**Hand-over note: orchard spraying drone**

I visited a farm-machinery group that sells and services through its own dealers. Its fruit growers have slopes and wet ground where a tractor sprayer can't go. They want a folding agricultural spraying hexacopter drone with a 16 litre tank. Planned volume is 10,000 a year.

What they need:

- Carry 16 kg of liquid, and hover with a full tank for 0.16 h (just under ten minutes) on one battery.
- Spray at least 3 L/min at 3 bar. The grower sets each nozzle's direction by hand to suit the trees.
- Weigh no more than 30 kg with battery and empty tank.
- Fold by hand, without tools, to stand on 1.6 by 0.8 m of pickup floor.
- Use the battery that the dealers already stock and charge: 51.8 V, 17.5 Ah, 6.4 kg, 78 by 218 by 229 mm plus a handle on top. Its plug goes in downward, and it has a latch ledge at each end, the right one sloped.
- Tank and battery come out by hand between flights.
- A dealer can change a complete arm without cutting or soldering a wire.
- Survive a 3 g landing on level ground with a full tank, and a 20 N pull from a branch on any nozzle.
- Follow a row to within 10 cm and hold its height above the trees.
- Work outdoors from 0 to 40 °C, in spray drift, and be hosed down daily.

This is a mid-priced professional machine. Cost matters, but a breakdown in the spraying season costs the customer more.

The maker has machining, sheet metal, welding, plastics moulding, painting and electronics assembly in house. Trade suppliers provide castings, forgings, extrusions, springs, rubber, composites, cables, motors and fasteners.

**Design reasoning**

**What the limits mean in newtons**

1. **Load cases.** At the mass limit the drone takes off at 30 + 16 = 46 kg, so each rotor carries 75 N in a hover. I size the arms for full thrust, estimated at 13.5 kg or 132 N a rotor. Six give 81 kg, 1.76 times the take-off mass. A 3 g landing puts 46 × 9.81 × 3 / 4 = 338 N on each skid end.

**Getting six arms on to a pickup floor**

2. **Fold directions.** The propellers are 838 mm across. Neighbouring motors stand at least 868 mm apart, which leaves 30 mm between discs in plan. That takes four side arms of 658 mm and two end arms of 396 mm, hinge to motor. Folding all six down fails: the side hinges are only 494 and 613 mm up, so those arms would reach the ground. The side arms therefore fold 110° along the body, and only the end arms fold down.

3. **Stacked side arms.** With all side hinges at one height, front and rear tubes would meet on the same line. The front pair is hinged 119 mm higher and folds over the rear pair.

4. **Fold lock.** Full thrust bends a side hinge with 132 × 0.658 = 87 N m. If a latch on one side held the arm, the two hinge bushes, about 24 mm apart, would take 3.6 kN each, some 80 MPa, and any play in them would show 27 times over at the motor. Instead a threaded sleeve closes over the split and carries the bending. Without its ribs it sees about 81,000 / 5,000 mm³ = 16 MPa there; creep and fatigue of its PA6-GF30 have to be tested. It frees the arm after 6.5 turns by hand. An O-ring drags on it so that it does not walk back. A rubber block brakes the folded arm.

5. **Arm tube.** This is a bought carbon tube, 38 by 35 mm. Where it leaves its socket, 100 mm from the hinge, the stress is 132 × 558 / 1,510 mm³ = 49 MPa. The harness runs inside and crosses the hinge through a hollow knuckle.

**Lift**

6. **Motor and propeller.** The propeller needs an estimated 4.7 N m at 3,600 rpm. The direct-drive motor is rated at 5 N m and peaks at 5.8, so there is no reducer. Two 6001 bearings carry the 132 N of thrust, far below their static rating of about 2.4 kN each. The blades pivot for folding. A plate ties the tops of their pivot screws together, so the pull is held at both ends of the screw.

7. **Pod.** A cast mount cradles the tube, carries the motor and cools the speed controller. A clamp with four M4 screws grips the tube, and a bonded plug keeps the tube's end round.

**A body round the tank and battery**

8. **Frame.** The tank has to drop through the middle. A single casting would need a die for a part 522 mm long that is mostly opening. I use a front and a rear casting joined by two extruded rails, six M4 screws at each lap. A carbon composite frame would be lighter, but its threads would need bonded inserts. I took the extra mass in exchange, but the 30 kg limit doesn't allow it.

9. **Tank.** Its well hangs between the rails and its wider head rests on them. Inside, the well holds about 160 × 236 × 304 mm = 11.5 L and the head about 5 L; the sump adds a little. The tank sits 8 mm from the rotor centre, so trim hardly changes as it empties. Its outlet drops into a floating coupling that opens the tank's valve.

10. **Battery.** It slides down behind the tank under two sprung latches. One hand opens the left latch, and a ramp on the pack pushes the right one aside. A hover at 5,200 W takes 5,200 / 51.8 = 100 A; the socket is rated at 300 A.

**Spraying among branches**

11. **Nozzles.** A boom would need its own folding joints and would catch branches. Each side arm instead carries a fork with two lances, which folds with it. Each lance turns on a swivel and is locked by a nut. Eight tips at 0.45 L/min give 3.6 L/min; four pumps supply up to 4.8 L/min at 3 bar.

12. **Hoses.** They run outside, under and beside the side arms, in rubber clips and hangers. Push-in fittings let each arm's delivery hose come off.

**Holding the row**

13. **Sensing and control.** Two satellite aerials stand 316 mm apart on the top cover, and a scanning radar hangs between the legs. The flight board rides on soft mounts. Motors and spray equipment have separate data buses, and each speed controller has its own throttle wire as a back-up.

**Standing on rough ground**

14. **Landing gear.** The middle of each skid pad lies 193 mm beyond its leg. If the tees give, the skid takes all the bending: 338 × 193 / 227 mm³ = 287 MPa in a 16 by 13 mm tube. 6061-T6 yields at about 276 MPa, so the skids are 7075-T6, which yields at about 500. Legs and braces are 20 mm 6061-T6 tube.

**Making 10,000 a year**

- Frames (in this model only), motor mounts, tube clamps, stator carriers, bells and propeller hubs: die-cast A380, with draft, machined only at seats and holes.
- Hinge roots and knuckles: forged 6061-T6, because they take the arm's bending; then turned, milled and reamed.
- Rails (in this model only) and leg sockets: 6063-T6 extrusions, cut and drilled.
- Covers, sleeves, forks and tees: moulded, mostly in PA6-GF30. The top and nose covers are ASA and the blades PPS-GF40.
- Tank: blown HDPE with the neck thread in the mould.
- Shafts and swivels: turned stainless 303. Flat plates: stamped 5052-H32.
- Seals: foam cut from sheet, and moulded or cut EPDM.
- Bought: motors' electrical parts, bearings, carbon tubes, pumps, meter, radar, nozzles, aerials and battery.

**Assembly and service**

1. Screw the frames to the rails, then build up the landing gear.
2. Fit the battery socket, radio and distribution board.
3. Build and wire each arm on the bench, pin it into its root and plug it in.
4. Fit the nose module with the pumps, then the radar and its bracket.
5. Close the pods; fit propellers, forks and lances.
6. Fit the battery holder, guides and top cover, then drop in tank and battery.

To change an arm, the dealer lifts the top cover (six screws), unplugs the arm, frees any hose, takes out the slit grommet, unscrews the sleeve and draws two dowels. For the three rear arms the battery holder comes off too, because it closes the frame that their harnesses run through.

**Check against the brief**

| Target | Verdict |
|---|---|
| 16 kg in 16 L | Met on paper: about 16.5 L before sump and corners |
| Hover 0.16 h | To be tested: 5,200 W × 0.16 h = 832 of the pack's 906 Wh, a thin reserve. LiPo packs are usually flown to about 80%, here 725 Wh: unless the pack's maker allows 92%, mass or hover power must come down |
| 3 L/min at 3 bar | To be tested: the tips are rated at 3.6 L/min and the pumps at 4.8, before losses in the hoses |
| Nozzles set by hand | Missed in part: all eight lances turn by hand, but their nuts need a spanner and the tilt is fixed. Each nozzle needs a joint that turns, tilts and locks by hand, and it has to be tested against the 20 N pull |
| 30 kg empty | Missed: the budget is 25.7 kg, but the parts as sized are estimated at 31 kg with wires. The aluminium frame is the first place to save: its castings and rails, estimated at 3.2 kg, must become carbon composite, which at the same thickness sheds 3.2 × (1 − 1.6 / 2.7) = 1.3 kg before inserts. The drone must lose at least 1 kg, plus what the other changes add, so the saving has to be worked out, other parts may have to get lighter too, and the frame will cost more |
| Folded 1.6 by 0.8 m | To be tested: the sleeves turn by hand; about 1.4 by 0.65 m from the hinge positions, with the end blades swung up beside their arms |
| Dealers' battery | Fits as drawn, with 0.4 mm on each side of the 78 by 218 mm pack in its guides, plug down and both ledges latched; whether that play covers the tolerances has to be worked out |
| Tank and battery by hand | Met for the emptied tank: it lifts out by a 96 by 30 mm hand hole. The 6.4 kg battery has a handle and hand latches, but the pull that frees its plug must be measured |
| Arm change without cutting | To be tested: every arm unplugs, but the rear arms' plugs must pass other cables inside the rails |
| 3 g landing | To be tested: 287 MPa in the skids at the mass limit, 294 MPa at the estimated 31 kg; tees and sockets are not yet proven |
| 20 N on a nozzle | To be tested: about 20 MPa bending and 29 MPa twist in the fork |
| Row and height | To be tested |
| 0 to 40 °C, hosing | To be tested |
| Mid price | Not costed: parts and assembly are still to be priced at 10,000 a year, with the carbon frame and the other changes |

Weak spots: the arms have no fuses of their own, so a short in one loads the main supply and can start a fire or stop all six motors. The distribution board needs a fuse for each arm, sized to carry full thrust and blow before the wires overheat; landing on five rotors has to be tested. The level sensor warns only at the last two litres; whether growers need more notice is still open and a question for the buyer. Nothing but its own weight holds the tank down, so it can fall out if the drone tips over. A latch that opens by hand must hold it, even when full.

The model that follows has none of these changes yet. It can't be released without the arm fuses, the tank latch, the lighter frame and the hand-set nozzles.

design.py (build123d, millimetres) builds the pieces and their assembly, and ends with product, the parts list, where each made piece names the folder of its shop programs. Its other words: bodies: what moves as one, the first standing still; joins: how the copies of a body hold; joints: a tree, each at 0 in the pose drawn; stops: copies that meet at the end of a range; order: each copy with the way it comes from, and how far; show: about six seconds of the product at work; limbs: a latch, tab or flap that bends as part of its piece; carries: the load of its use; yearly: how many are made in a year; spec: the ratings, loads, sizes and flows of such a product; drives: what moves each axis; tools: tool points with their payload; balances: it walks, flies, swims or balances; harnesses: wires and cables with their ends, holds and runs, cut to length; tolerances: datums, sizes and fits that matter, by piece. Part 1 of 4:

FILE: design.py
"""Folding six-rotor spraying drone with a 16 litre tank and orchard nozzle forks. x is forward, y left, z up."""
import math
from collections import namedtuple

from build123d import *


Drilled = namedtuple("Drilled", "at along d depth kind", defaults=["plain"])  # kind: plain, ream, tap, blind tap
UP, DOWN = (0, 0, 1), (0, 0, -1)
BOTH = (1, -1)
PITCH = {3: 0.5, 4: 0.7, 5: 0.8, 6: 1.0}
DRAFT = 1.0
RUBBER_GRIP = 0.025  # of the diameter, where rubber is pushed home
SHELL, POD_WALL = 2.0, 1.6  # walls of moulded covers
CAST, FORGED, DRAWN, SHEET = "aluminium A380", "aluminium 6061-T6", "aluminium 6063-T6", "aluminium 5052-H32"
NYLON, RUBBER, FOAM, FREE_CUTTING, SPRINGY = "PA6-GF30", "rubber EPDM", "foam", "stainless steel 303", "aluminium 7075-T6"
BLADE_STUFF, ZINC = "PPS-GF40", "zinc"
GASKET, GASKET_GAP, GASKET_WIDE = 2, 1.4, 6  # closed-cell EPDM foam, free and squeezed
PILOT, PASSAGE = 2.8, 3.8  # holes for the 3.5 tapping screws

# Arms, each in its own frame: origin on the hinge pin, x along the tube
SIDE_MOTOR, END_MOTOR = (434, 835), 688
LONG_ARM, SHORT_ARM = 658, 396  # hinge to motor
SWEEP = 20
NOSE_Z, FRONT_Z, REAR_Z, TAIL_Z = 585, 613, 494, 536  # the front pair folds over the rear pair
CANT = 4  # the side arms are rolled about their tubes, which lends thrust to yaw
TUBE_D, TUBE_WALL, TUBE_START, TUBE_END = 38, 1.5, 52, -12  # TUBE_END from the motor's axis

# Fold joint
FLANGE, FLANGE_BACK, FLANGE_FRONT, FLANGE_BOLTS = 54, -31, -25, 43
BARREL_D, NOSE_D, SLEEVE_SEAT, ROOT_END = 53, 48.1, 26, 41
SPOT_FACE, SPOT_FACE_D = FLANGE_FRONT - 1, 10
FORK_GAP, FORK_FLOOR, FORK_CORNER, CABLE_HOLE = 30, 14, 5.5, 24  # the hole passes the arm's XT90 plug
TONGUE_HIGH, TONGUE_GAP, TONGUE_SLOT, TONGUE_FLOOR, EAR_R = 27.8, 18, 36, 9, 13.5
COLLAR_START, COLLAR_END, SOCKET_END, SOCKET_D, SOCKET_BORE, RIVET_AT = 47, 84, 100, 41.6, 38.2, 92
HINGE_PIN, HINGE_PIN_LONG, HINGE_PIN_Z, BUSH_D = 8, 18, 9.3, 10
SLEEVE_THREAD, SLEEVE_PITCH, SLEEVE_LONG, SLEEVE_PLAIN, SLEEVE_TURNS = 48, 3, 58, 29, 6.5
SLEEVE_BORE, COLLAR_D, THREAD_START = 48.2, 47.9, 55.5  # COLLAR_D: the crests of M48 x 3 6g
O_RING, O_RING_AT, O_RING_GROOVE = (45, 2), 50.5, 2.65  # its drag, about 1.5 Nm, keeps the sleeve from walking back
STOP_Y, STOP_FACE, STOP_WEB, STOP_BOLT, BRAKE_BITE = (13, 27), -13.6, 4.5, 20, 1.6
SLEEVE_D, SLEEVE_RIB, SLEEVE_RIBS = 54, 0.9, 18

# Motor pod: origin where the motor's axis meets the tube's
PLATE_Z, DECK_Z, POD_TOP, POD_FLOOR = 20, 23, 41, -28
POD_ROWS = [(POD_FLOOR, -58, 45, 31, 8, 22), (11, -61.5, 65, 62, 49, 51), (PLATE_Z, -62, 66, 63, 50, 52)]  # z, x from, x to, half width, inboard and outboard radius
TRAY_X, TRAY_HALF, SKIRT_Z = (-198, -40), 30, 7
CRADLES = (-100, -58, -18)  # ribs that the tube lies in
WIRE_SLOT, WIRE_SLOT_HALF, PEG_D = (-183, -161), 8, 5
BULKHEAD_X, POD_GASKET_WIDE, PHASE_Z, LAMP_WAY = -67.5, 4, 29, (-7, 35)
CLAMP_X, CLAMP_WALL, CLAMP_EAR_Z, CLAMP_RIM, KEEL_Z = (-110, -10), 3, -12, 4.8, POD_FLOOR + POD_WALL
CLAMP_BAND, CLAMP_FILLET, CLAMP_CORE = 5, 1.5, 4  # the wall from ear to ear, its blend into each, and the cored lead of their holes
CLAMP_BOSS_Z = -0.75  # 0.25 over the clamp's ears, which close on the bosses before the tube is crushed
CLAMP_BOLTS = [(x, s * 25.5) for x in (CRADLES[0], CRADLES[2]) for s in BOTH]
COVER_BOLTS = [(x, s * 21) for x in (-190, -59.5) for s in BOTH]
BOWL_BOLTS = (-46, -20)
ESC_AT, ESC_SIZE, ESC_MIDDLE, ESC_Z, BOARD = -115, (118, 50), -12, 24.3, 1.6
ESC_BOLTS = [(x, s * 21) for x in (-43, 43) for s in BOTH]
LAMP_TAB_X, LAMP_Z, LENS = 36, -6, (18, 36, 2.5)
AERIAL_X, AERIAL_LONG = 10, 126
BUNDLE, TUBE_PLUG_D, TUBE_PLUG_BORE, TUBE_PLUG_LONG = 10.6, TUBE_D - 2 * TUBE_WALL - 0.2, 16, 12
GATE_FLAT = TUBE_PLUG_D / 2 - 0.6  # on the tube plug, room for what is left of its gate

# Motor, in the pod's frame
BELL_D, STATOR_D, STATOR_BORE, STATOR_Z, SLOTS, MAGNETS = 108, 100, 70, (51, 66), 36, 42
RING_Z, RING_BORE, BELL_TOP, BELL_NOSE, SPIGOT_Z, SPOKES = (46, 72), 105, 79, 63, 67.5, 6
CARRIER_SEAT, SPIGOT_D = STATOR_BORE - 0.04, RING_BORE - 0.04  # bonded seats
BEARING, BEARING_Z = (12, 28, 8), (33, 55)  # 6001
BEARING_SEAT, BEARING_MOUTH = BEARING[1] - 0.02, 29.5  # N7
CIRCLIP_T, CIRCLIP_GROOVE, CIRCLIP_SLOT = 1.2, 29.4, 1.3  # DIN 472
MOTOR_BOLT_R, PROP_BOLT_R = 43, 12
SHAFT_HEAD = (16, 2)

# Propeller, 838 x 229
PROP_D, PROP_PITCH, PIVOT_R, HUB_TOP, PROP_CLAMP_Z, PROP_CLAMP_T = 838, 229, 40, 85, 95, 2
ROOT_T, ROOT_R, PTFE_T, PIVOT_D, PIVOT_THREAD, HUB_BOSS_R = 6.2, 13, 1.5, 8, 11, 16
HUB_FILLET, PIVOT_PLAY = 2, 0.2  # the play in the hub clamp's holes lies all inboard of the pivots
BLADE_LONG, TIP_RISE = PROP_D / 2 - PIVOT_R, 14
BLADE_Z = HUB_TOP + PTFE_T + ROOT_T / 2
CAMBER, WASH_IN = 0.045, 3.5  # of the chord; degrees moulded in at the tip, half of which the air load twists off
BLADE_ROWS = [(14, 12.5, 25, 4.4, 0), (23, 13, 30, 4.4, 0.15), (35, 17, 45, 4.4, 0.5), (50, 22, 60, 4.4, 0.8), (72, 24, 70, 4.4, 1), (105, 24, 67, 4.4, 1),
              (155, 22, 60, 4.4, 1), (215, 20, 51, 4.4, 1), (275, 17, 42, 4.2, 1), (335, 14, 32, 3.4, 1), (BLADE_LONG, 11, 24, 2.2, 1)]  # from the pivot, leading edge, chord, thickness, share of the pitch
BLADE_SHAPE = [(0.03, 0.42, 0.6), (0.12, 0.8, 0.95), (0.3, 1, 1), (0.55, 0.82, 1), (0.8, 0.38, 1), (0.93, 0.1, 0.85), (0.98, 0, 0.5)]  # share of the chord; of the thickness in the aerofoil and in the shank

# Spray fork, in the pod's frame
FORK_X, FORK_HUB_Z, FORK_HALF, FORK_PAD_Z, FORK_PAD_T, FORK_WIDE, FORK_WEB, FORK_BOLT = -84, -166, 90, -212, 6, 18, 3, 16
VALVE_Z, VALVE_Y = -140, 17
SWIVEL_D, SWIVEL_LONG, SWIVEL_STUD, SWIVEL_BARB = 14, 42, 11, 21
LANCE_D, LANCE_WALL, LANCE_DROP, LANCE_R, LANCE_BEND, LANCE_REACH, LANCE_THREAD = 10, 2, 22, 20, 60, 30, 9
HOSE_D, HOSE_DROP, HOSE_CLIPS = 8, 38, (-497, -290)

# Centre frame
RAIL_X, RAIL_Z, RAIL_IN, RAIL_WALL = (-205, 203), (523, 558), 124, 6
RAIL_ROWS, RAIL_SLOT_WIDE, PLUG_T = (131, 143), 19, 4
FRONT_LAP, FRONT_SLOT, REAR_LAP, REAR_SLOT = (112, 179, 197), (118.5, 172.5), (-199, -182, -110), (-173, -119)  # at each end of a rail, two pairs of screws straddle the frame's cross rib
FRAME_WALL, PAD_T, PAD_HALF, CHEEK_T = 2.2, 7, 31, 5.2
FRONT_TOP, CROWN_Z, REAR_BOTTOM, TOWER_TOP = 642, 668, 464, 566
FRONT_EARS, REAR_EARS, EAR_T = [(122, 166), (229, 108)], [(-140, 161), (-255, 64)], 7
LID_BOLT, LID_BOSS_Z, WEEP_AT, KERB = (107.5, 55), 653, (160, -108), 7
RTK_AT, RTK_TOP = (188, 158), 732
PDB_AT, PDB_SIZE, PDB_T = (173, 0, 567), (82, 170), 2
PDB_BOLTS = [(x, y) for x in (-36, 36) for y in (-80, 0, 80)]
NOSE_X, NOSE_HALF, NOSE_FLOOR, NOSE_TIP, NOSE_WALL = (104, 214), 85, 452, 257, 2.5
NOSE_EARS = [(x, s * 94) for x in (125, 192) for s in BOTH]
NOSE_BOLTS = [(s * 68, z) for z in (472, 538) for s in BOTH]
NOSE_WAY, CAMERA_Z, HEADLAMP_Y = (117, 0), 500, 42
NOSE_BOARD_Z, NOSE_BOARD, SPRAY_AT, FLIGHT_AT = 462, (40, 130), 146, 189
NOSE_BOARD_BOLTS = [(x, y) for x in (-15, 15) for y in (-60, 60)]
GEL_Z, GEL_HIGH, BALLAST_T, BALLAST_HIGH = 460, 8, 2.5, 4  # board and ballast ride on four gel mounts at about 20 Hz, half the rotors' lowest rate
FLIGHT_Z = GEL_Z + GEL_HIGH + BALLAST_HIGH

# Electrics, in each board's own frame
VOLTS, ARM_AMPS, MAIN_AMPS, PHASE_PITCH = 51.8, 40, 150, 14  # ARM_AMPS: a drive's rating; MAIN_AMPS: a long climb with a full tank, where a hover takes 100
ESC_INLET = [("VBAT", -2.5, 4, 6.6, 3.6), ("GND", -2.5, -4, 6.6, 3.6), ("CANH", 4.5, 3, 1.8, 0.9), ("CANL", 4.5, 0, 1.8, 0.9), ("THROTTLE", 4.5, -3, 1.8, 0.9)]  # over the wire slot: net, x, y, pad, hole
PDB_LEADS, LEAD_HOLE, XT90_PITCH, XT90_HOLE = {"VBAT": (-23, -68), "GND": (-5, -68)}, 8.4, 11, 6.2
PDB_ARMS = {"nose": (8, 0), "front left": (17, 58), "rear left": (-14, 40), "tail": (-20, 64), "rear right": (-24, -42), "front right": (17, -54)}
PDB_SOCKETS = {"flight": (-33, -16), "spray": (-31, 19), "radio": (6, 76), "status": (-35, 48), "backup": (-24, -16)}
FLIGHT_LINKS, FLIGHT_LAMPS = [(-14.5, -13), (-14.5, 28)], (14, 50)
CAN, AUX = ("CANH", "CANL"), ("AUXH", "AUXL")  # the motors' bus and the payload's
THROTTLES = [f"THROTTLE{k + 1}" for k in range(len(PDB_ARMS))]
PLUGS = {"flight": ["+12V_FLIGHT", "GND", *CAN, *AUX, "HEAD_FEED", "STATUS"], "spray": ["V_SPRAY", "GND", "+24V_RADAR", "GND", *AUX], "radio": ["RADIO_FEED", "GND", *CAN],
         "status": ["STATUS_FEED", "STATUS", "STATUS_FEED", "STATUS", *AUX], "backup": ["+12V_LAMPS", "GND", *THROTTLES]}
SPRAY_SOCKETS = {"link": (-13, 3), "radar": (3, -58), "meter": (0, 58), "level": (-6.5, -58)}

# Landing gear
GEAR_X, LEG_HALF, SKID_Y, SKID_LONG, SPLAY = -19, 87, 250, 610, 9
PAD_D, PAD_LONG, PAD_END = 26, 50, 5
SKID_D, LEG_D, GEAR_WALL, BRACE_UP, LEG_TOP = 16, 20, 1.5, 149, 551  # BRACE_UP, LEG_TOP: along the leg from the skid's axis
SOCKET_LONG, SOCKET_OFF, SOCKET_BOLT, SOCKET_EAR = 34, 13, 18.5, 4.5
TEE_WALL, TEE_HALF, TEE_BRANCH, TEE_BOSS, TEE_SPLIT = 3, 27, 36, 8, 0.3
SKID_Z = PAD_D / 2
BRACE_Z, BRACE_Y = SKID_Z + BRACE_UP * math.cos(math.radians(SPLAY)), SKID_Y - BRACE_UP * math.sin(math.radians(SPLAY))

# Tank, battery, pumps, radar
TANK_X, TANK_WALL, TANK_FLOOR, TANK_CROWN = 8, 3, 230, 1.5
WELL_HALF, HEAD_HALF, TANK_PLAY = 83, 91, 0.8
HAND_HOLE, HAND_HOLE_Z, KEY_HIGH = (30, 96), 681.5, 12
SUMP = ((48, TANK_FLOOR), (121, 254))  # half width and height, at the foot and the top of its slope
RIDGE_AT, RIDGE_TOP = (0, -62), 717
NECK_Y, NECK_D, NECK_TOP, NECK_THREAD, NECK_PITCH = 72, 80, 718, 83, 5.08  # filler with the neck finish SPI 83-400
OUTLET_X, DRAIN_X, FLUSH_AT = 36, -20, (-40, -85)
BATTERY_X, BATTERY_HALF, BATTERY_Z = (-179, -101), 109, (367.5, 596)
SOCKET_AT, TERMINALS = (-207, -72), {"GND": (-9, 503), "VBAT": (9, 488)}  # y and z of the faces for the lugs
BATTERY_MID = sum(BATTERY_X) / 2
GUIDE_PLAY, GUIDE_T, GUIDE_HALF, GUIDE_Z, GUIDE_FOOT, GUIDE_BOLT = 0.4, 2.8, 56, (525, 590), 4, (32, 134)
LATCH_HALF, LATCH_Z, LATCH_HOOK, LATCH_BITE, LATCH_RAMP, LATCH_ROOM = 13, (535, 612), 585, 2.5, 4, 5
LEVEL_Z, LEVEL_PAD = (290, 400), (30, 20, 10)
PUMP_X, PUMP_YS, PUMP_PLATE_Z, PUMP_PLATE_T, PUMP_HEAD_Z, PORT_Z = 117, (-63, -21, 21, 63), 435, 2, (347, 385), 368
PUMP_SOCKETS = [(-14, 0.75 * y + math.copysign(3, y)) for y in PUMP_YS]
METER_X, METER_HALF, METER_POST, PUMP_BOLT, PUMP_PLUG_Z = 151, 82, 42, 12, 418
BUFFERS = [(x, s * y) for x, y in ((125, 42), (172, 42)) for s in BOTH]
RADAR_D, RADAR_HALF, RADAR_Z, SADDLE = 100, 62, 100, 28
RADAR_BOLTS = [(x, y) for x in (-20, 20) for y in (-20, 20)]
HANGER_X, HANGER_Y, HANGER_DROP, HANGER_BACK = -5, 140, 17, -70  # HANGER_BACK from the rear hinges


def heading(angle):
    return Vector(math.cos(math.radians(angle)), math.sin(math.radians(angle)), 0)


class Arm(namedtuple("Arm", "name motor azimuth long cant roll hand phase")):
    """roll turns the fold joint about the tube; hand 1 runs anticlockwise from above; phase is the way its blades point."""

    @property
    def pad(self):
        return Pos(Vector(self.motor) - heading(self.azimuth) * self.long) * Rot(0, 0, self.azimuth)

    @property
    def hinge(self):
        return self.pad * Rot(self.cant, 0, 0)

    @property
    def joint(self):
        return self.hinge * Rot(self.roll, 0, 0)

    @property
    def pod(self):
        return self.hinge * Pos(self.long, 0, 0)

    @property
    def rotor(self):
        return self.pod * Rot(0, 0, self.phase - self.azimuth)


# Three rotors of each hand, so that their torques cancel
ARMS = [Arm("nose", (END_MOTOR, 0, NOSE_Z), 0, SHORT_ARM, 0, -90, 1, 143),
        Arm("front left", (SIDE_MOTOR[0], SIDE_MOTOR[1], FRONT_Z), 90 - SWEEP, LONG_ARM, -CANT, 0, -1, 55),
        Arm("rear left", (-SIDE_MOTOR[0], SIDE_MOTOR[1], REAR_Z), 90 + SWEEP, LONG_ARM, CANT, 180, 1, 48),
        Arm("tail", (-END_MOTOR, 0, TAIL_Z), 180, SHORT_ARM, 0, -90, -1, 131),
        Arm("rear right", (-SIDE_MOTOR[0], -SIDE_MOTOR[1], REAR_Z), -90 - SWEEP, LONG_ARM, -CANT, 0, -1, 177),
        Arm("front right", (SIDE_MOTOR[0], -SIDE_MOTOR[1], FRONT_Z), SWEEP - 90, LONG_ARM, CANT, 180, 1, 63)]
NOSE, FRONT_LEFT, REAR_LEFT, TAIL, REAR_RIGHT, FRONT_RIGHT = ARMS
FRONT_ARMS, REAR_ARMS = (NOSE, FRONT_LEFT, FRONT_RIGHT), (TAIL, REAR_LEFT, REAR_RIGHT)
SIDE_ARMS = (FRONT_LEFT, REAR_LEFT, REAR_RIGHT, FRONT_RIGHT)
LANCE_AIM = {"front left": (45, -60), "rear left": (175, 235), "rear right": (190, 115), "front right": (-25, 60)}  # outer, inner


# ---------------------------------------------------------------- sketch helpers

def slope(degrees):
    return math.tan(math.radians(degrees))


def outline(corners, z=0.0, inset=0.0):
    """A face from anticlockwise corners (x, y, radius), drawn in by inset: one figure, or one for the side after each corner."""
    count = len(corners)
    insets = inset if isinstance(inset, list) else [inset] * count
    ways = [(Vector(b[:2]) - Vector(a[:2])).normalized() for a, b in zip(corners, corners[1:] + corners[:1])]
    turns = []
    for k, (x, y, radius) in enumerate(corners):
        a, b = ways[k - 1], ways[k]
        sine = a.cross(b).Z
        tip = Vector(x, y, z) + (b * insets[k - 1] - a * insets[k]) / sine
        half = abs(math.atan2(sine, a.dot(b))) / 2
        radius = radius and max(radius - math.copysign(1, sine) * min(insets[k - 1], insets[k]), 0.4)
        reach = radius * math.tan(half)
        turns.append((tip - a * reach, tip + (b - a).normalized() * (radius / math.cos(half) - radius), tip + b * reach) if radius else (tip,))
    edges = []
    for turn, following in zip(turns, turns[1:] + turns[:1]):
        if len(turn) == 3:
            edges.append(Edge.make_three_point_arc(*turn))
        edges.append(Edge.make_line(turn[-1], following[0]))
    return Face(Wire(edges))


def oblong(x0, x1, y0, y1, radius=0.0):
    return [(x0, y0, radius), (x1, y0, radius), (x1, y1, radius), (x0, y1, radius)]


def mirrored(half):
    """All corners of a shape that is symmetric about x, from those at +y."""
    return half + [(x, -y, r) for x, y, r in reversed(half) if y]


def paired(points):
    return [(x, s * y) for x, y in points for s in BOTH]


def drafted(corners, z0, z1, draft=DRAFT, inset=0.0, on=Plane.XY):
    """The two sections of a body that narrows from z0 to z1."""
    return [on * outline(corners, z0, inset), on * outline(corners, z1, inset + abs(z1 - z0) * slope(draft))]


def flowing(rows, section):
    """A solid through section(*row) of each row, straight between the rows and rounded at each over the length that ends the row."""
    def toward(k, j):
        share = rows[k][-1] / math.dist(rows[k][:4], rows[j][:4])
        return [a + (b - a) * share for a, b in zip(rows[k][:-1], rows[j])]

    def skin(*sections):
        faces = Solid.make_loft([section(*s).outer_wire() for s in sections], len(sections) == 2).faces()
        return [f for f in faces if len(f.edges()) == 4]

    faces = [section(*rows[0][:-1]), section(*rows[-1][:-1])]
    for k in range(len(rows) - 1):
        faces += skin(toward(k, k + 1), toward(k + 1, k))
        if rows[k][-1]:
            before, after = toward(k, k - 1), toward(k, k + 1)
            faces += skin(before, [(a + 2 * b + c) / 4 for a, b, c in zip(before, rows[k], after)], after)
    return Solid(Shell(faces)).fix()


def profile(points):
    """A half section to revolve about z, from (radius, z) or (radius, z, corner radius)."""
    return Plane.XZ * outline([(*p, 0)[:3] for p in points])


def post(x, y, z0, z1, d, draft=DRAFT):
    """A round boss or core pin, d across at z0, that narrows toward z1."""
    base = Plane((x, y, z0), z_dir=UP if z1 > z0 else DOWN)
    high = abs(z1 - z0)
    return Solid.make_cone(d / 2, d / 2 - high * slope(draft), high, base) if draft else Solid.make_cylinder(d / 2, high, base)


def rod(a, b, d):
    a, b = Vector(a), Vector(b)
    return Solid.make_cylinder(d / 2, (b - a).length, Plane(a, z_dir=b - a))


def bores(holes):
    """What drills and taps take away."""
    cuts = []
    for hole in holes:
        at, way = Vector(hole.at), Vector(hole.along)
        cuts.append(rod(at, at + way * hole.depth, hole.d))
        if hole.kind == "blind tap":
            cuts.append(rod(at + way * hole.depth, at + way * (hole.depth + 2 * PITCH[hole.d]), hole.d - PITCH[hole.d]))
    return cuts


def circle_of(radius, count=4, start=45):
    return [tuple(heading(start + 360 * k / count) * radius)[:2] for k in range(count)]


def spot(place, x=0.0, y=0.0, z=0.0):
    return [round(v, 3) for v in (place * Pos(x, y, z)).position]


def way(place, x=0.0, y=0.0, z=0.0):
    return [round(v, 6) for v in (place * Pos(x, y, z)).position - place.position]


def level(shape, *heights):
    """The edges that lie flat at these heights."""
    return [e for e in shape.edges() if any(all(abs((e @ t).Z - z) < 1e-3 for t in (0, 0.5, 1)) for z in heights)]


ALONG_X = Rot(0, 90, 0)  # lays a piece's z along x
OVER = Rot(180, 0, 0)
FLANGE_HOLES = [(a * FLANGE_BOLTS / 2, b * FLANGE_BOLTS / 2) for a in BOTH for b in BOTH]


# ---------------------------------------------------------------- fold joint

ROOT_HOLES = [*[Drilled((FLANGE_BACK, y, z), (1, 0, 0), 5.5, FLANGE_FRONT - FLANGE_BACK) for y, z in FLANGE_HOLES],
              Drilled((FLANGE_BACK, STOP_BOLT, 0), (1, 0, 0), 4, FLANGE_FRONT - FLANGE_BACK, "tap"),
              Drilled((0, 0, BARREL_D / 2), DOWN, HINGE_PIN - 0.03, BARREL_D, "ream")]


def root_forging(stock=0.0):
    """Flange and tapered barrel, as they leave the dies."""
    with BuildPart() as forging:
        loft(drafted(oblong(-FLANGE / 2, FLANGE / 2, -FLANGE / 2, FLANGE / 2, 5.5), FLANGE_BACK, FLANGE_FRONT, 3, on=Plane.YZ), ruled=True)
        add(Plane.YZ * post(0, 0, FLANGE_FRONT, ROOT_END + stock, BARREL_D))
    return forging.part


def make_hinge_root():
    """The fork on the frame. Its back wall is the open stop, its flange a side arm's folded one."""
    nose = NOSE_D / 2
    with BuildPart() as root:
        add(root_forging())
        revolve(outline([(x, r, 0) for x, r in [(SLEEVE_SEAT, nose), (ROOT_END - 1, nose), (ROOT_END, nose - 1), (ROOT_END, BARREL_D / 2), (SLEEVE_SEAT, BARREL_D / 2)]]), Axis.X, mode=Mode.SUBTRACT)
        extrude(Plane.XZ * outline(oblong(FLANGE_FRONT, ROOT_END + 10, -FORK_GAP / 2, FORK_GAP / 2, FORK_CORNER), FORK_FLOOR), FLANGE, dir=(0, 1, 0), mode=Mode.SUBTRACT)
        add(rod((FLANGE_BACK, 0, 0), (0, 0, 0), CABLE_HOLE), mode=Mode.SUBTRACT)
        add([rod((SPOT_FACE, y, z), (ROOT_END, y, z), SPOT_FACE_D) for y, z in FLANGE_HOLES], mode=Mode.SUBTRACT)
        add(bores(ROOT_HOLES), mode=Mode.SUBTRACT)
    return root.part


def make_fold_stop():
    """Ends the fold of the nose and the tail arm at a right angle; the harness passes between its cheeks."""
    half, rim = FORK_GAP / 2 - 0.2, FLANGE_FRONT + STOP_WEB
    with BuildPart() as stop:
        loft([Plane.YZ * outline(oblong(-half, half, *STOP_Y), x, inset) for x, inset in ((rim, 0), (FLANGE_FRONT, [0.1, STOP_WEB] * 2))], ruled=True)
        for s in BOTH:
            loft(drafted(oblong(*sorted((s * half, s * (half - 4.4))), *STOP_Y), rim, STOP_FACE, on=Plane.YZ), ruled=True)
        add(Plane.YZ * post(0, STOP_BOLT, rim, FLANGE_FRONT, 4.6), mode=Mode.SUBTRACT)
    return stop.part


def make_fold_brake():
    """A block of 80 Shore rubber that the knuckle's ears squeeze: about 3 Nm keep a folded arm where it is put."""
    with BuildPart() as brake:
        extrude(Plane.XZ * outline(mirrored([(-7, FORK_GAP / 2, 0.5), (FLANGE_FRONT, FORK_GAP / 2, FORK_CORNER)]), FORK_FLOOR), FORK_FLOOR, dir=(0, 1, 0))
        add(post(0, 0, -FORK_GAP, FORK_GAP, 2 * (EAR_R - BRAKE_BITE), 0), mode=Mode.SUBTRACT)
        extrude(Plane.YZ * outline(oblong(0.5 - CABLE_HOLE / 2, CABLE_HOLE, -TONGUE_GAP / 2, TONGUE_GAP / 2, 5)), FLANGE_BACK, mode=Mode.SUBTRACT)
    return brake.part


KNUCKLE_HOLES = [Drilled((0, 0, TONGUE_HIGH / 2), DOWN, BUSH_D, TONGUE_HIGH, "ream"),
                 *[Drilled((RIVET_AT, 0, s * SOCKET_D / 2), (0, 0, -s), 3.3, 3) for s in BOTH]]


def forged_tongue():
    high = TONGUE_HIGH / 2 + 2.5
    bar = Solid.make_loft([f.outer_wire() for f in drafted(oblong(-FORK_FLOOR, FORK_FLOOR, -high, high, 2), COLLAR_START, -EAR_R - 1, 1.2, on=Plane.YZ)], True)
    return bar & (post(0, 0, -20, 20, 2 * EAR_R, 0) + Solid.make_box(60, 40, 40, Plane((0, -20, -20))))


def make_knuckle():
    """The arm's half of the hinge: a tongue of channel section, the thread for the sleeve, and the tube's socket."""
    crest, neck = COLLAR_D / 2, SOCKET_D / 2
    with BuildPart() as knuckle:
        add(forged_tongue())
        for s in BOTH:
            extrude(Plane.XZ * outline(oblong(-30, COLLAR_START, *sorted((s * TONGUE_HIGH / 2, s * FLANGE)), 5)), FLANGE / 2, both=True, mode=Mode.SUBTRACT)
        revolve(outline([(x, r, 0) for x, r in [(COLLAR_START, 0), (TUBE_START, 0), (TUBE_START, SOCKET_BORE / 2), (SOCKET_END - 0.5, SOCKET_BORE / 2), (SOCKET_END, SOCKET_BORE / 2 + 0.5),
                                                (SOCKET_END, neck), (COLLAR_END, neck), (COLLAR_END, crest - 2), (COLLAR_END - 2, crest), (COLLAR_START, crest)]]), Axis.X)
        revolve(outline(oblong(O_RING_AT - O_RING_GROOVE / 2, O_RING_AT + O_RING_GROOVE / 2, O_RING[0] / 2, crest + 1)), Axis.X, mode=Mode.SUBTRACT)
        extrude(Plane.XZ * outline(oblong(-30, TONGUE_SLOT, -TONGUE_GAP / 2, TONGUE_GAP / 2, FORK_CORNER), TONGUE_FLOOR), FLANGE, dir=(0, 1, 0), mode=Mode.SUBTRACT)
        add(rod((20, 0, 0), (TUBE_START, 0, 0), TONGUE_GAP - 1), mode=Mode.SUBTRACT)  # the harness passes here
        add(bores(KNUCKLE_HOLES), mode=Mode.SUBTRACT)
    return knuckle.part


def make_lock_sleeve(bored=True):
    """Screwed along the knuckle, its plain bore closes over the root's fork."""
    bore, major = SLEEVE_BORE / 2, SLEEVE_THREAD / 2
    with BuildPart() as sleeve:
        add(post(0, 0, 0, SLEEVE_LONG, SLEEVE_D, 0.7))
        rib = loft(drafted(oblong(SLEEVE_D / 2 - 2, SLEEVE_D / 2 + SLEEVE_RIB, -2.2, 2.2), 0, SLEEVE_LONG - 12, 0.9), ruled=True, mode=Mode.PRIVATE)
        with PolarLocations(0, SLEEVE_RIBS):
            add(rib)
        if bored:
            revolve(profile([(0, 0), (bore + 0.3, 0), (bore, 1), (bore, SLEEVE_PLAIN), (major, SLEEVE_PLAIN), (major, SLEEVE_LONG), (0, SLEEVE_LONG)]), Axis.Z, mode=Mode.SUBTRACT)
    return sleeve.part


def arm_tube(arm):
    """Roll-wrapped carbon tube, bought cut, slotted and drilled."""
    long = arm.long
    with BuildPart() as tube:
        with BuildSketch(Plane.YZ.offset(TUBE_START)):
            Circle(TUBE_D / 2)
            Circle(TUBE_D / 2 - TUBE_WALL, mode=Mode.SUBTRACT)
        extrude(amount=long + TUBE_END - TUBE_START)
        extrude(outline(oblong(long + WIRE_SLOT[0], long + WIRE_SLOT[1], -WIRE_SLOT_HALF, WIRE_SLOT_HALF, 6)), TUBE_D, mode=Mode.SUBTRACT)
        add(Rot(arm.roll, 0, 0) * post(RIVET_AT, 0, -TUBE_D, TUBE_D, 3.3, 0), mode=Mode.SUBTRACT)
        add(post(long + CRADLES[1], 0, 0, TUBE_D, PEG_D, 0), mode=Mode.SUBTRACT)  # the mount's peg sets the pod upright
    return tube.part


def make_long_tube():
    return arm_tube(FRONT_LEFT)


def make_short_tube():
    return arm_tube(NOSE)


def make_tube_plug():
    """Bonded in, it keeps the tube's end round under the clamp."""
    outer, bore = TUBE_PLUG_D / 2, TUBE_PLUG_BORE / 2
    with BuildPart() as plug:
        revolve(profile([(bore, 0), (outer, 0), (outer - 0.12, TUBE_PLUG_LONG), (outer - 2, TUBE_PLUG_LONG), (outer - 2.3, 2.5, 1), (bore + 0.1, 2.5)]), Axis.Z)
        loft(drafted(oblong(GATE_FLAT, TUBE_D, -outer, outer), TUBE_PLUG_LONG, 0, 0.6), ruled=True, mode=Mode.SUBTRACT)
    return plug.part


def make_frame_grommet():
    """Slit, so that it goes round the finished harness and grips it where it leaves the frame."""
    outer = CABLE_HOLE / 2 * (1 + RUBBER_GRIP)
    with BuildPart() as grommet:
        revolve(profile([(BUNDLE / 2, -2), (outer + 2.5, -2), (outer + 2.5, 0), (outer, 0), (outer, PAD_T - 1), (outer - 2, PAD_T - 1), (BUNDLE / 2, 2)]), Axis.Z)
        extrude(outline(oblong(0, CABLE_HOLE, -0.2, 0.2), -2), PAD_T + 2, mode=Mode.SUBTRACT)
    return grommet.part


# ---------------------------------------------------------------- motor pod

def pod_plan(row):
    _, x0, x1, half, inboard, outboard = row
    return mirrored([(x1, half, outboard), (x0, half, inboard)])


POD_PLAN = pod_plan(POD_ROWS[-1])
TRAY_PLAN = oblong(*TRAY_X, -TRAY_HALF, TRAY_HALF, 9)
MOTOR_BOLTS = circle_of(MOTOR_BOLT_R)
SLOT_PLAN = oblong(*WIRE_SLOT, -WIRE_SLOT_HALF, WIRE_SLOT_HALF, 6)
SEALED_PLAN = mirrored([(BULKHEAD_X + PLUG_T, TRAY_HALF, 0.5), (TRAY_X[0], TRAY_HALF, 9)])  # the speed controller's room
MOUNT_HOLES = [*[Drilled((x, y, CLAMP_BOSS_Z), UP, 4, 12, "blind tap") for x, y in CLAMP_BOLTS],
               *[Drilled((ESC_AT + x, y, ESC_Z), DOWN, 3, 7.5, "tap") for x, y in ESC_BOLTS],
               *[Drilled((x, y, DECK_Z), DOWN, 3, 9, "tap") for x, y in COVER_BOLTS],
               *[Drilled((x, y, DECK_Z), DOWN, 4.5, DECK_Z - PLATE_Z) for x, y in MOTOR_BOLTS]]


def make_motor_mount(drilled=True):
    """The motor's deck and the speed controller's heat sink, cradled on the tube."""
    with BuildPart() as mount:
        loft(drafted(oblong(TRAY_X[0], POD_ROWS[-1][1] - 5, -TRAY_HALF, TRAY_HALF, 9), PLATE_Z, SKIRT_Z, 2, 0.5), ruled=True)
        loft(drafted(oblong(TRAY_X[0], POD_ROWS[-1][1] - 5, -TRAY_HALF, TRAY_HALF, 9), SKIRT_Z, PLATE_Z, 3, 2.6), ruled=True, mode=Mode.SUBTRACT)
        for x in CRADLES:
            half = 21 if x == CRADLES[1] else 25
            loft(drafted(oblong(x - 3, x + 3, -half, half, 1.5), PLATE_Z, SKIRT_Z, 2.5), ruled=True)
        for s in BOTH:
            loft(drafted(oblong(CRADLES[2] - 1, LAMP_TAB_X - 2, s * 22 - 1.5, s * 22 + 1.5), PLATE_Z, 13, 3), ruled=True)
        loft(drafted(oblong(LAMP_TAB_X - 4.5, LAMP_TAB_X, -9, 9, 2), PLATE_Z, LAMP_Z - 10, 2), ruled=True)
        add([post(x, y, PLATE_Z, CLAMP_BOSS_Z, 8.4, 1.5) for x, y in CLAMP_BOLTS])
        add([post(x, y, PLATE_Z, DECK_Z - 9, 7, 2) for x, y in COVER_BOLTS])
        add([post(ESC_AT + x, y, PLATE_Z, ESC_Z - 7.5, 6.6, 3) for x, y in ESC_BOLTS])
        add(rod((TRAY_X[0] - 1, 0, 0), (TUBE_END + 1, 0, 0), TUBE_D), mode=Mode.SUBTRACT)
        add(post(CRADLES[1], 0, PLATE_Z, TUBE_D / 2 - 2.5, PEG_D - 0.1))
        for plan in (POD_PLAN, TRAY_PLAN):
            loft(drafted(plan, DECK_Z, PLATE_Z), ruled=True)
        add([post(ESC_AT + x, y, DECK_Z, ESC_Z, 6.6, 5) for x, y in ESC_BOLTS])
        for window in (SLOT_PLAN, oblong(-10, 26, -17, 17, 8), oblong(41, 58, -16, 16, 6),
                       oblong(-18, 20, 33, 55, 8), oblong(-18, 20, -55, -33, 8)):  # wires, and cooling air
            loft(drafted(window, PLATE_Z, DECK_Z, 6), ruled=True, mode=Mode.SUBTRACT)
        if drilled:
            add(bores(MOUNT_HOLES), mode=Mode.SUBTRACT)
    return mount.part


CLAMP_HOLES = [*[Drilled((x, y, -1), DOWN, 4.5, -1 - CLAMP_EAR_Z) for x, y in CLAMP_BOLTS],
               *[Drilled((x, 0, KEEL_Z), UP, 4, 7.6, "tap") for x in (FORK_X - FORK_BOLT, FORK_X + FORK_BOLT, *BOWL_BOLTS)]]


def make_tube_clamp(drilled=True):
    """Draws the tube into the mount's cradles; its keel carries the bowl and the spray fork."""
    outer = TUBE_D / 2 + CLAMP_WALL
    with BuildPart() as clamp:
        add(rod((CLAMP_X[0] - 1, 0, 0), (CLAMP_X[1] + 1, 0, 0), 2 * outer))
        loft(drafted(oblong(CLAMP_X[0] - 5, CLAMP_X[1] + 5, -6, 6), -18, KEEL_Z, 8), ruled=True)
        loft(drafted(oblong(CLAMP_X[0] - 5, FORK_X + FORK_BOLT + 8, -FORK_WIDE / 2 - 1.2, FORK_WIDE / 2 + 1.2), -18, KEEL_Z, 8), ruled=True)  # the fork's seat
        loft(drafted(oblong(*CLAMP_X, -40, 40), -1, -30, 2), ruled=True, mode=Mode.INTERSECT)
        for x, y in CLAMP_BOLTS[::2]:
            ears = oblong(x - 6.5, x + 6.5, -y - CLAMP_RIM, y + CLAMP_RIM, 3)
            loft(drafted(ears, -1, CLAMP_EAR_Z), ruled=True)
            add(loft(drafted(ears, -1, KEEL_Z), ruled=True, mode=Mode.PRIVATE) & rod((CLAMP_X[0], 0, 0), (CLAMP_X[1], 0, 0), TUBE_D + 2 * CLAMP_BAND))
        fillet(ShapeList(level(clamp.part, CLAMP_EAR_Z)).filter_by(Axis.X).filter_by_position(Axis.Y, -outer, outer), CLAMP_FILLET)
        add([post(x, y, CLAMP_EAR_Z, -1, CLAMP_CORE, 2) for x, y in CLAMP_BOLTS], mode=Mode.SUBTRACT)
        add(rod((CLAMP_X[0] - 1, 0, 0), (CLAMP_X[1] + 1, 0, 0), TUBE_D), mode=Mode.SUBTRACT)
        if drilled:
            add(bores(CLAMP_HOLES), mode=Mode.SUBTRACT)
    return clamp.part


def bowl_body(inset=0.0):
    def row(k, rise, draw, blend):
        z, x0, x1, half, inboard, outboard = POD_ROWS[k]
        return z + rise, x0 + draw, x1 - draw, half - draw, max(inboard - draw, 2), outboard - draw, blend

    rows = [row(0, inset, 5.5, 0), row(0, inset, 0.7 * inset, 7 - 1.5 * inset), row(1, 0.3 * inset, inset, 7), row(2, 0, inset, 0)]
    return flowing(rows, lambda *sizes: outline(pod_plan(sizes), sizes[0]))


BOWL_LEAN = math.degrees(math.atan2(POD_ROWS[1][2] - POD_ROWS[0][2], POD_ROWS[1][0] - POD_FLOOR))
LENS_Z = LAMP_Z - 3
LENS_PLACE = Pos(POD_ROWS[0][2] + (LENS_Z - POD_FLOOR) * slope(BOWL_LEAN), 0, LENS_Z) * Rot(0, 90 + BOWL_LEAN, 0)


def lamp_window(reach):
    return drafted(oblong(-5.5, 5.5, LENS_Z - 10, LENS_Z + 10, 3), 40, reach, -1, on=Plane.YZ)


def bowl_notch():
    """For the tube and its clamp."""
    gap = TUBE_D / 2 + CLAMP_WALL + 1.5
    side = [(9, POD_FLOOR - 1, 0), (gap, -12, 10), (gap + 3, PLATE_Z + 1, 0)]
    return extrude(Plane.YZ * outline([*side, *[(-y, z, r) for y, z, r in reversed(side)]], -70), 17.5, mode=Mode.PRIVATE)


def make_pod_bowl():
    with BuildPart() as bowl:
        add(bowl_body())
        add(bowl_body(POD_WALL), mode=Mode.SUBTRACT)
        add(bowl_notch(), mode=Mode.SUBTRACT)
        loft(lamp_window(70), ruled=True, mode=Mode.SUBTRACT)
        add([post(x, 0, POD_FLOOR, KEEL_Z, 4.6) for x in BOWL_BOLTS], mode=Mode.SUBTRACT)
        add(post(AERIAL_X, 0, POD_FLOOR, KEEL_Z, 6.6), mode=Mode.SUBTRACT)  # drain, or the aerial's seat
    return bowl.part


def pod_cover_body(inset=0.0):
    with BuildPart() as body:
        for plan, lean, edge in ((POD_PLAN, 12, 3), (TRAY_PLAN, 3, 4)):
            hood = loft(drafted(plan, DECK_Z, POD_TOP - inset, lean, inset), ruled=True, mode=Mode.PRIVATE).solid()
            add(hood.fillet(edge - inset, level(hood, POD_TOP - inset)))
    return body.part


def gasket_room(grow):
    return Solid.extrude(outline(SEALED_PLAN, DECK_Z, [-grow, -grow, -grow, 0]), (0, 0, GASKET_GAP))


def make_pod_cover():
    """The collar round the motor and the lid of the speed controller; its posts set the gasket's squeeze."""
    with BuildPart() as cover:
        add(pod_cover_body())
        add([pod_cover_body(POD_WALL), gasket_room(1)], mode=Mode.SUBTRACT)
        add([post(x, y, POD_TOP - POD_WALL, DECK_Z, 7, 0.7) for x, y in COVER_BOLTS])
        add([post(x, y, DECK_Z, POD_TOP - POD_WALL / 2, PASSAGE + 0.4, 0.7) for x, y in COVER_BOLTS], mode=Mode.SUBTRACT)
        add([post(x, y, POD_TOP, DECK_Z, PASSAGE, 0) for x, y in COVER_BOLTS], mode=Mode.SUBTRACT)
        add(post(0, 0, POD_TOP, POD_TOP - 3, BELL_D + 3, 0), mode=Mode.SUBTRACT)
    return cover.part


def pod_gasket_face():
    """The foam also hugs the two posts that stand in it."""
    with BuildSketch() as sheet:
        add(outline(SEALED_PLAN))
        add(outline(oblong(WIRE_SLOT[0] - 2, BULKHEAD_X, POD_GASKET_WIDE - TRAY_HALF, TRAY_HALF - POD_GASKET_WIDE, 2)), mode=Mode.SUBTRACT)
        with Locations(*COVER_BOLTS[:2]):
            Circle(3.1, mode=Mode.SUBTRACT)
    return sheet.face()


def make_pod_gasket():
    face = pod_gasket_face()
    with BuildPart() as part:
        extrude(face, GASKET, dir=UP)
    return part.part


def bulkhead_face():
    """The lid's inside and 0.3 more, with tight holes for the motor's three leads and the lamp's pair."""
    half, top = TRAY_HALF - POD_WALL + 0.3, POD_TOP - POD_WALL + 0.3
    lean = (top - DECK_Z) * slope(3)
    with BuildSketch() as sheet:
        add(outline([(-half, DECK_Z + GASKET_GAP, 0), (half, DECK_Z + GASKET_GAP, 0), (half - lean, top, 2.7), (lean - half, top, 2.7)]))
        with Locations(*[(k * PHASE_PITCH, PHASE_Z) for k in (-1, 0, 1)]):
            Circle(2.6, mode=Mode.SUBTRACT)
        with Locations(LAMP_WAY):
            Circle(1.1, mode=Mode.SUBTRACT)
    return sheet.face()


def make_pod_bulkhead():
    """Shuts the speed controller's room toward the motor."""
    face = bulkhead_face()
    with BuildPart() as bulkhead:
        extrude(face, PLUG_T, dir=UP)
    return bulkhead.part


BOOT_LIP = 1.6


def make_wire_boot():
    """Lines the slot through tube and deck and seals against the board; its well is filled with silicone round the soldered wires."""
    with BuildPart() as boot:
        extrude(outline(SLOT_PLAN, DECK_Z, -1.5), BOOT_LIP)
        extrude(outline(SLOT_PLAN, DECK_Z, -0.1), -7)
        extrude(outline(SLOT_PLAN, DECK_Z, 1.3), 7, both=True, mode=Mode.SUBTRACT)
    return boot.part


def make_lamp_lens():
    wide, long, thick = LENS
    with BuildPart() as lens:
        loft(drafted(oblong(-long / 2, long / 2, -wide / 2, wide / 2, 6), 0, thick, 2), ruled=True)
        fillet(level(lens.part, thick), 1.2)
    return lens.part


# ---------------------------------------------------------------- motor and propeller

CARRIER_FOOT, CARRIER_LIP, CARRIER_R, CARRIER_VENTS = 7, 24, 38, 24.8
CARRIER_HOLES = [Drilled((x, y, DECK_Z), UP, 4, CARRIER_FOOT, "tap") for x, y in MOTOR_BOLTS]


def make_stator_carrier(machined=True):
    """A cup on four feet: the stator sits round it, both bearings in the one bore of its hub, between a lip and a circlip."""
    seat, bore, lip = CARRIER_SEAT / 2, BEARING_SEAT / 2, CARRIER_LIP / 2
    (shoulder, top), mouth, stop = STATOR_Z, BEARING_MOUTH, BEARING_Z[1] + BEARING[2]
    if machined:
        faces = [(seat, shoulder), (seat, top - 0.5), (seat - 0.5, top), (lip, top), (lip, stop), (bore, stop), (bore, mouth + 0.5), (bore + 0.5, mouth)]
    else:
        faces = [(seat + 0.8, shoulder), (seat + 0.4, top), (lip - 0.7, top), (lip - 0.4, stop - 0.4), (bore - 1.3, stop - 0.4), (bore - 0.3, mouth)]
    with BuildPart() as carrier:
        with PolarLocations(0, 4, 45):
            add(loft(drafted(oblong(36.2, MOTOR_BOLT_R + 5, -5, 5, 3), DECK_Z, DECK_Z + CARRIER_FOOT, 2), ruled=True, mode=Mode.PRIVATE))
        revolve(profile([(CARRIER_R - 2, DECK_Z), (CARRIER_R, DECK_Z), (37.3, shoulder), *faces, (16.6, mouth), (17.5, top - 2.5, 1.5), (32.2, top - 2.5, 1.5), (32.9, shoulder - 2.5), (35.1, shoulder - 2.5, 1)]), Axis.Z)
        add([post(x, y, top - 2.5, top, 10.5, 6) for x, y in circle_of(CARRIER_VENTS, 6, 0)], mode=Mode.SUBTRACT)  # cooling air
        if machined:
            add([post(0, 0, BEARING_Z[0], BEARING_Z[0] - CIRCLIP_SLOT, CIRCLIP_GROOVE, 0), *bores(CARRIER_HOLES)], mode=Mode.SUBTRACT)
    return carrier.part


PROP_BOLTS = circle_of(PROP_BOLT_R)
BELL_HOLES = [Drilled((x, y, BELL_TOP), DOWN, 4, BELL_TOP - RING_Z[1], "tap") for x, y in PROP_BOLTS]


def make_bell(machined=True):
    """The spoked top of the rotor, with a spigot for the magnet ring."""
    spigot, bore, under = SPIGOT_D / 2, BEARING[0] / 2, RING_Z[1]
    if machined:
        hub = [(bore + 0.5, BELL_TOP), (bore, BELL_TOP - 0.5), (bore, BELL_NOSE), (8.5, BELL_NOSE)]
        rim = [(spigot - 0.5, SPIGOT_Z), (spigot, SPIGOT_Z + 0.5), (spigot, under)]
    else:
        hub = [(bore + 0.5, BELL_TOP), (bore - 0.4, BELL_TOP - 0.9), (bore - 0.8, under), (bore - 0.3, BELL_NOSE), (8.5, BELL_NOSE)]
        rim = [(spigot + 0.4, SPIGOT_Z), (spigot + 0.6, under)]
    window = mirrored([(47.5, 0, 30), (43.5, 20, 4), (19.5, 6.4, 3)])
    with BuildPart() as bell:
        revolve(profile([*hub, (9.4, under), (50, under), (50.4, SPIGOT_Z), *rim, (BELL_D / 2, under), (BELL_D / 2 - 0.15, under + 4, 1), (17, BELL_TOP)]), Axis.Z)
        with PolarLocations(0, SPOKES):
            add(loft(drafted(window, BELL_TOP, under, 4), ruled=True, mode=Mode.PRIVATE), mode=Mode.SUBTRACT)
        if machined:
            add(bores(BELL_HOLES), mode=Mode.SUBTRACT)
    return bell.part


SHAFT_JOURNAL, SHAFT_SEAT, SHAFT_TAP = BEARING[0] - 0.01, BEARING[0] + 0.02, 13  # the seat holds 25 Nm, with 100 MPa round the bell's hub
SHAFT_FOOT = BEARING_Z[0] + 0.5  # short of the lower bearing, so that the screw clamps both inner rings
SHAFT_OUTLINE = [(SHAFT_JOURNAL / 2 - 0.5, SHAFT_FOOT), (SHAFT_JOURNAL / 2, SHAFT_FOOT + 0.5), (SHAFT_JOURNAL / 2, BELL_NOSE), (SHAFT_SEAT / 2, BELL_NOSE + 0.5),
                 (SHAFT_SEAT / 2, BELL_TOP), (SHAFT_HEAD[0] / 2, BELL_TOP), (SHAFT_HEAD[0] / 2, BELL_TOP + SHAFT_HEAD[1])]


def make_motor_shaft():
    """Its head takes the thrust from the bell and centres the propeller."""
    with BuildPart() as shaft:
        revolve(profile([(0, SHAFT_FOOT), *SHAFT_OUTLINE, (0, BELL_TOP + SHAFT_HEAD[1])]), Axis.Z)
        add(bores([Drilled((0, 0, SHAFT_FOOT), UP, 6, SHAFT_TAP, "blind tap")]), mode=Mode.SUBTRACT)
    return shaft.part


SPACER_LONG = BEARING_Z[1] - BEARING_Z[0] - BEARING[2]  # the two are matched within the bearings' own end play

OUTER_SPACER, INNER_SPACER = (27.8, 24), (16, 12.2)


def ring(outer, inner, high):
    with BuildPart() as part:
        with BuildSketch():
            Circle(outer / 2)
            Circle(inner / 2, mode=Mode.SUBTRACT)
        extrude(amount=high)
    return part.part


def make_bearing_spacer():
    return ring(*OUTER_SPACER, SPACER_LONG)


def make_shaft_spacer():
    return ring(*INNER_SPACER, SPACER_LONG)


PROP_PLAN = mirrored([(PIVOT_R + 11, 9, 8), (0, 19.5, 40), (-PIVOT_R - 11, 9, 8)])
HUB_HOLES = [*[Drilled((s * PIVOT_R, 0, HUB_TOP), DOWN, 6, PIVOT_THREAD, "tap") for s in BOTH],
             *[Drilled((x, y, PROP_CLAMP_Z), DOWN, 4.3, PROP_CLAMP_Z - BELL_TOP) for x, y in PROP_BOLTS]]


def make_propeller_hub(drilled=True):
    with BuildPart() as hub:
        loft(drafted(PROP_PLAN, BELL_TOP, HUB_TOP), ruled=True)
        add(post(0, 0, HUB_TOP, PROP_CLAMP_Z, 2 * HUB_BOSS_R, 1.5))
        fillet([edge for edge in level(hub.part, HUB_TOP) if edge.is_closed], HUB_FILLET)
        add([post(s * PIVOT_R, 0, BELL_TOP, HUB_TOP - PIVOT_THREAD, 10.5, 3) for s in BOTH])
        add(post(0, 0, BELL_TOP, PROP_CLAMP_Z, SHAFT_HEAD[0] + 0.1, -2), mode=Mode.SUBTRACT)
        add([post(s * PIVOT_R, 0, HUB_TOP, HUB_TOP - PIVOT_THREAD, 4.6, 2.5) for s in BOTH], mode=Mode.SUBTRACT)
        if drilled:
            add(bores(HUB_HOLES), mode=Mode.SUBTRACT)
    return hub.part


PROP_CLAMP_HOLES = [*[(s * (PIVOT_R - PIVOT_PLAY / 2), 0, PIVOT_D + PIVOT_PLAY) for s in BOTH], *[(x, y, 4.5) for x, y in PROP_BOLTS], (0, 0, 10)]


def make_blade_clamp():
    """Ties the tops of the two pivots together: their shoulders lie on the outer flanks of its holes, so the blades pull in double shear."""
    with BuildPart() as clamp:
        extrude(outline(PROP_PLAN), PROP_CLAMP_T)
        for x, y, d in PROP_CLAMP_HOLES:
            with Locations((x, y)):
                Hole(d / 2)
    return clamp.part


def blade_angle(row):
    return row[4] * (math.atan(PROP_PITCH / (2 * math.pi * (row[0] + PIVOT_R))) + math.radians(WASH_IN) * row[0] / BLADE_LONG)


def blade_rise(x):
    return TIP_RISE * ((x - BLADE_ROWS[0][0]) / BLADE_LONG) ** 2


def blade_arch(row, u):
    """The mean line's height over the chord, at the share u from the leading edge."""
    return 4 * CAMBER * row[4] * row[2] * u * (1 - u)


def blade_section(row, hand):
    """An aerofoil with a full back and a hollow face; the leading edge is the higher one. Toward the eye it fills out to a flat shank."""
    x, lead, chord, thick, share = row
    angle, edge = blade_angle(row), 0.45
    shape = [(u, share * foil + (1 - share) * shank) for u, foil, shank in BLADE_SHAPE]
    face = [(u, -edge - 0.25 * t * (thick - 2 * edge)) for u, t in shape]
    back = [(u, edge + 0.75 * t * (thick - 2 * edge)) for u, t in shape]
    points = [(lead - u * chord, v + blade_arch(row, u)) for u, v in [*face[3:], (1, 0), *back[::-1], (0, 0), *face[:3]]]
    return Face(Wire([Edge.make_spline([Vector(x, hand * (c * math.cos(angle) - v * math.sin(angle)), blade_rise(x) + c * math.sin(angle) + v * math.cos(angle)) for c, v in points],
                                       periodic=True, parameters=[0, 5, 8.6, 10.8, 12.4, 14, 16.2, 19.8, 24.8, 29.8, 34, 37, 39, 41, 44, 48.2, 53.2])]))


def blade(hand):
    eye = mirrored([(20, ROOT_R, 3), (-ROOT_R, ROOT_R, ROOT_R - 2)])
    with BuildPart() as part:
        loft([outline(eye, -1.5, 0.15), outline(eye), outline(eye, 2.8, 0.05)], ruled=True)
        add([post(0, 0, 0, s * ROOT_T / 2, 2 * PIVOT_D + 0.4, 3) for s in BOTH])
        loft([blade_section(row, hand) for row in BLADE_ROWS])
        Hole(PIVOT_D / 2 + 0.1)
    return part.part


def make_blade_ccw():
    return blade(1)


def make_blade_cw():
    return blade(-1)


# ---------------------------------------------------------------- spray fork

FORK_HOLES = [*[Drilled((s * FORK_BOLT, KEEL_Z, 0), (0, -1, 0), 4.5, FORK_PAD_T) for s in BOTH],
              *[Drilled((s * FORK_HALF, FORK_PAD_Z, 0), (0, 1, 0), 8.2, FORK_PAD_T) for s in BOTH]]


def make_spray_fork(drilled=True):
    """A Y of H section, drawn flat: its y is the pod's z."""
    knee, top = FORK_HALF - 13, FORK_PAD_Z + FORK_PAD_T
    side = [(knee - 14, FORK_PAD_Z + 1, 0), (knee, FORK_PAD_Z + 1, 0), (knee, top + 11, 5), (10, FORK_HUB_Z + 6, 10), (10, KEEL_Z - 1, 0)]
    plan = [(0, FORK_HUB_Z - 11, 14), *side, *[(-x, y, r) for x, y, r in reversed(side)]]
    with BuildPart() as fork:
        loft([outline(plan, -FORK_WIDE / 2, 0.2), outline(plan), outline(plan, FORK_WIDE / 2, 0.2)], ruled=True)
        for x0, x1, z in ((-FORK_BOLT - 7, FORK_BOLT + 7, KEEL_Z - FORK_PAD_T), (knee - 16, FORK_HALF + 10, FORK_PAD_Z), (-FORK_HALF - 10, 16 - knee, FORK_PAD_Z)):
            pad = oblong(x0, x1, z, z + FORK_PAD_T)
            loft([outline(pad, -FORK_WIDE / 2, [0.09, 2] * 2), outline(pad), outline(pad, FORK_WIDE / 2, [0.09, 2] * 2)], ruled=True)
        for s in BOTH:
            loft(drafted(plan, s * FORK_WIDE / 2, s * FORK_WEB / 2, 1.5, 2.8), ruled=True, mode=Mode.SUBTRACT)
        with Locations((0, VALVE_Z)):
            Hole(2.25)
        if drilled:
            add(bores(FORK_HOLES), mode=Mode.SUBTRACT)
    return fork.part


SWIVEL_OUTLINE = [(2, SWIVEL_BARB), (2.8, SWIVEL_BARB - 3), (2.5, SWIVEL_BARB - 4), (2.5, SWIVEL_STUD), (3.3, SWIVEL_STUD), (4, SWIVEL_STUD - 0.7), (4, 0), (SWIVEL_D / 2 - 0.5, 0), (SWIVEL_D / 2, -0.5), (SWIVEL_D / 2, -SWIVEL_LONG)]
SWIVEL_WAY, SWIVEL_TAP, SWIVEL_ROOM = 3, 12, 36


def make_swivel():
    """Hose tail, M8 x 1 stud and M10 x 1 socket: the lance is aimed, then the nut is tightened."""
    room = SWIVEL_ROOM - SWIVEL_LONG
    with BuildPart() as swivel:
        revolve(profile([*reversed(SWIVEL_OUTLINE), (SWIVEL_WAY / 2, SWIVEL_BARB), (SWIVEL_WAY / 2, room + 1.8), (4.5, room), (4.5, SWIVEL_TAP - SWIVEL_LONG),
                         (LANCE_D / 2, SWIVEL_TAP - SWIVEL_LONG), (LANCE_D / 2, -SWIVEL_LONG)]), Axis.Z)
    return swivel.part


LANCE_TIP = Pos(LANCE_R, 0, -LANCE_DROP) * Rot(0, -LANCE_BEND, 0) * Pos(-LANCE_R, 0, -LANCE_REACH)


def make_lance():
    with BuildPart() as lance:
        with BuildLine(Plane.XZ):
            drop = Line((0, 0), (0, -LANCE_DROP))
            bend = CenterArc((LANCE_R, -LANCE_DROP), LANCE_R, 180, LANCE_BEND)
            Line(bend @ 1, bend @ 1 + (bend % 1) * LANCE_REACH)
        with BuildSketch():
            Circle(LANCE_D / 2)
            Circle(LANCE_D / 2 - LANCE_WALL, mode=Mode.SUBTRACT)
        sweep()
    return lance.part


CLIP_WIDE = 6


def make_hose_clip():
    """A rubber band round the arm, with an eye for the hose."""
    with BuildPart() as clip:
        with BuildSketch():
            Circle(TUBE_D / 2 + 2)
            Rectangle(HOSE_DROP, 4, align=(Align.MIN, Align.CENTER))
            Circle(TUBE_D / 2 * (1 - RUBBER_GRIP), mode=Mode.SUBTRACT)
            with Locations((HOSE_DROP, 0)):
                Circle(HOSE_D / 2 + 2)
                Circle(HOSE_D / 2, mode=Mode.SUBTRACT)
        extrude(amount=CLIP_WIDE)
    return clip.part


HANGER_LONG = 22


def make_hose_hanger():
    with BuildPart() as hanger:
        extrude(outline([(0, -9, 0), (HANGER_DROP + 9, -8, 7), (HANGER_DROP + 9, 8, 7), (0, 9, 0)]), HANGER_LONG)
        with Locations((HANGER_DROP, 0), (6.5, 0)):
            Hole(HOSE_D / 2)
    return hanger.part


# ---------------------------------------------------------------- centre frame

def gear_place(side):
    """The plane of one skid and its legs: origin on the skid's axis, z up the legs, y outward."""
    return Pos(GEAR_X, side * SKID_Y, SKID_Z) * Rot(0, 0, 90 - 90 * side) * Rot(SPLAY, 0, 0)


def rail_face(z):
    """The rail's outer face leans with the legs."""
    return SKID_Y - SOCKET_OFF / math.cos(math.radians(SPLAY)) - (z - SKID_Z) * slope(SPLAY)


SOCKET_UP = LEG_TOP - SOCKET_LONG / 2
RAIL_MID = sum(RAIL_ROWS) / 2
SLOT_Y = RAIL_MID - 1


def rail_section(side):
    """Outside and inside of the extrusion, as (y, z)."""
    low, high = RAIL_Z
    outer = [(RAIL_IN, low, 1.5), (rail_face(low), low, 1.5), (rail_face(high), high, 1.5), (RAIL_IN, high, 1.5)]
    low, high = low + RAIL_WALL, high - RAIL_WALL
    bolt = spot(gear_place(1), 0, -SOCKET_OFF - 3, SOCKET_UP)[2]  # the outer wall has a rib for the legs' screws
    wall = [(low, 2.2), (bolt - 5.5, 2.2), (bolt - 4, 5.5), (bolt + 4, 5.5), (bolt + 5.5, 2.2), (high, 2.2)]
    inner = [(RAIL_IN + 2, low, 1), *[(rail_face(z) - thick, z, 1) for z, thick in wall], (RAIL_IN + 2, high, 1)]
    return [outline([(side * y, z, r) for y, z, r in loop][::side]) for loop in (outer, inner)]


def rail_slot(span, side):
    middle = side * SLOT_Y
    return oblong(*span, middle - RAIL_SLOT_WIDE / 2, middle + RAIL_SLOT_WIDE / 2, 6)


def rail_holes(side):
    return [*[Drilled((x, side * y, RAIL_Z[1]), DOWN, 4, RAIL_WALL + 0.3, "tap") for x in FRONT_LAP for y in RAIL_ROWS],
            *[Drilled((x, side * y, RAIL_Z[0]), UP, 4, RAIL_WALL, "tap") for x in REAR_LAP for y in RAIL_ROWS],
            *[Drilled((BATTERY_MID + s * GUIDE_BOLT[0], side * GUIDE_BOLT[1], RAIL_Z[1]), DOWN, 4, RAIL_WALL, "tap") for s in BOTH],
            *[Drilled(spot(gear_place(side), a * LEG_HALF + b * SOCKET_BOLT, -SOCKET_OFF + 0.01, SOCKET_UP), way(gear_place(side), y=-1), 4, 5.6, "tap") for a in BOTH for b in BOTH]]
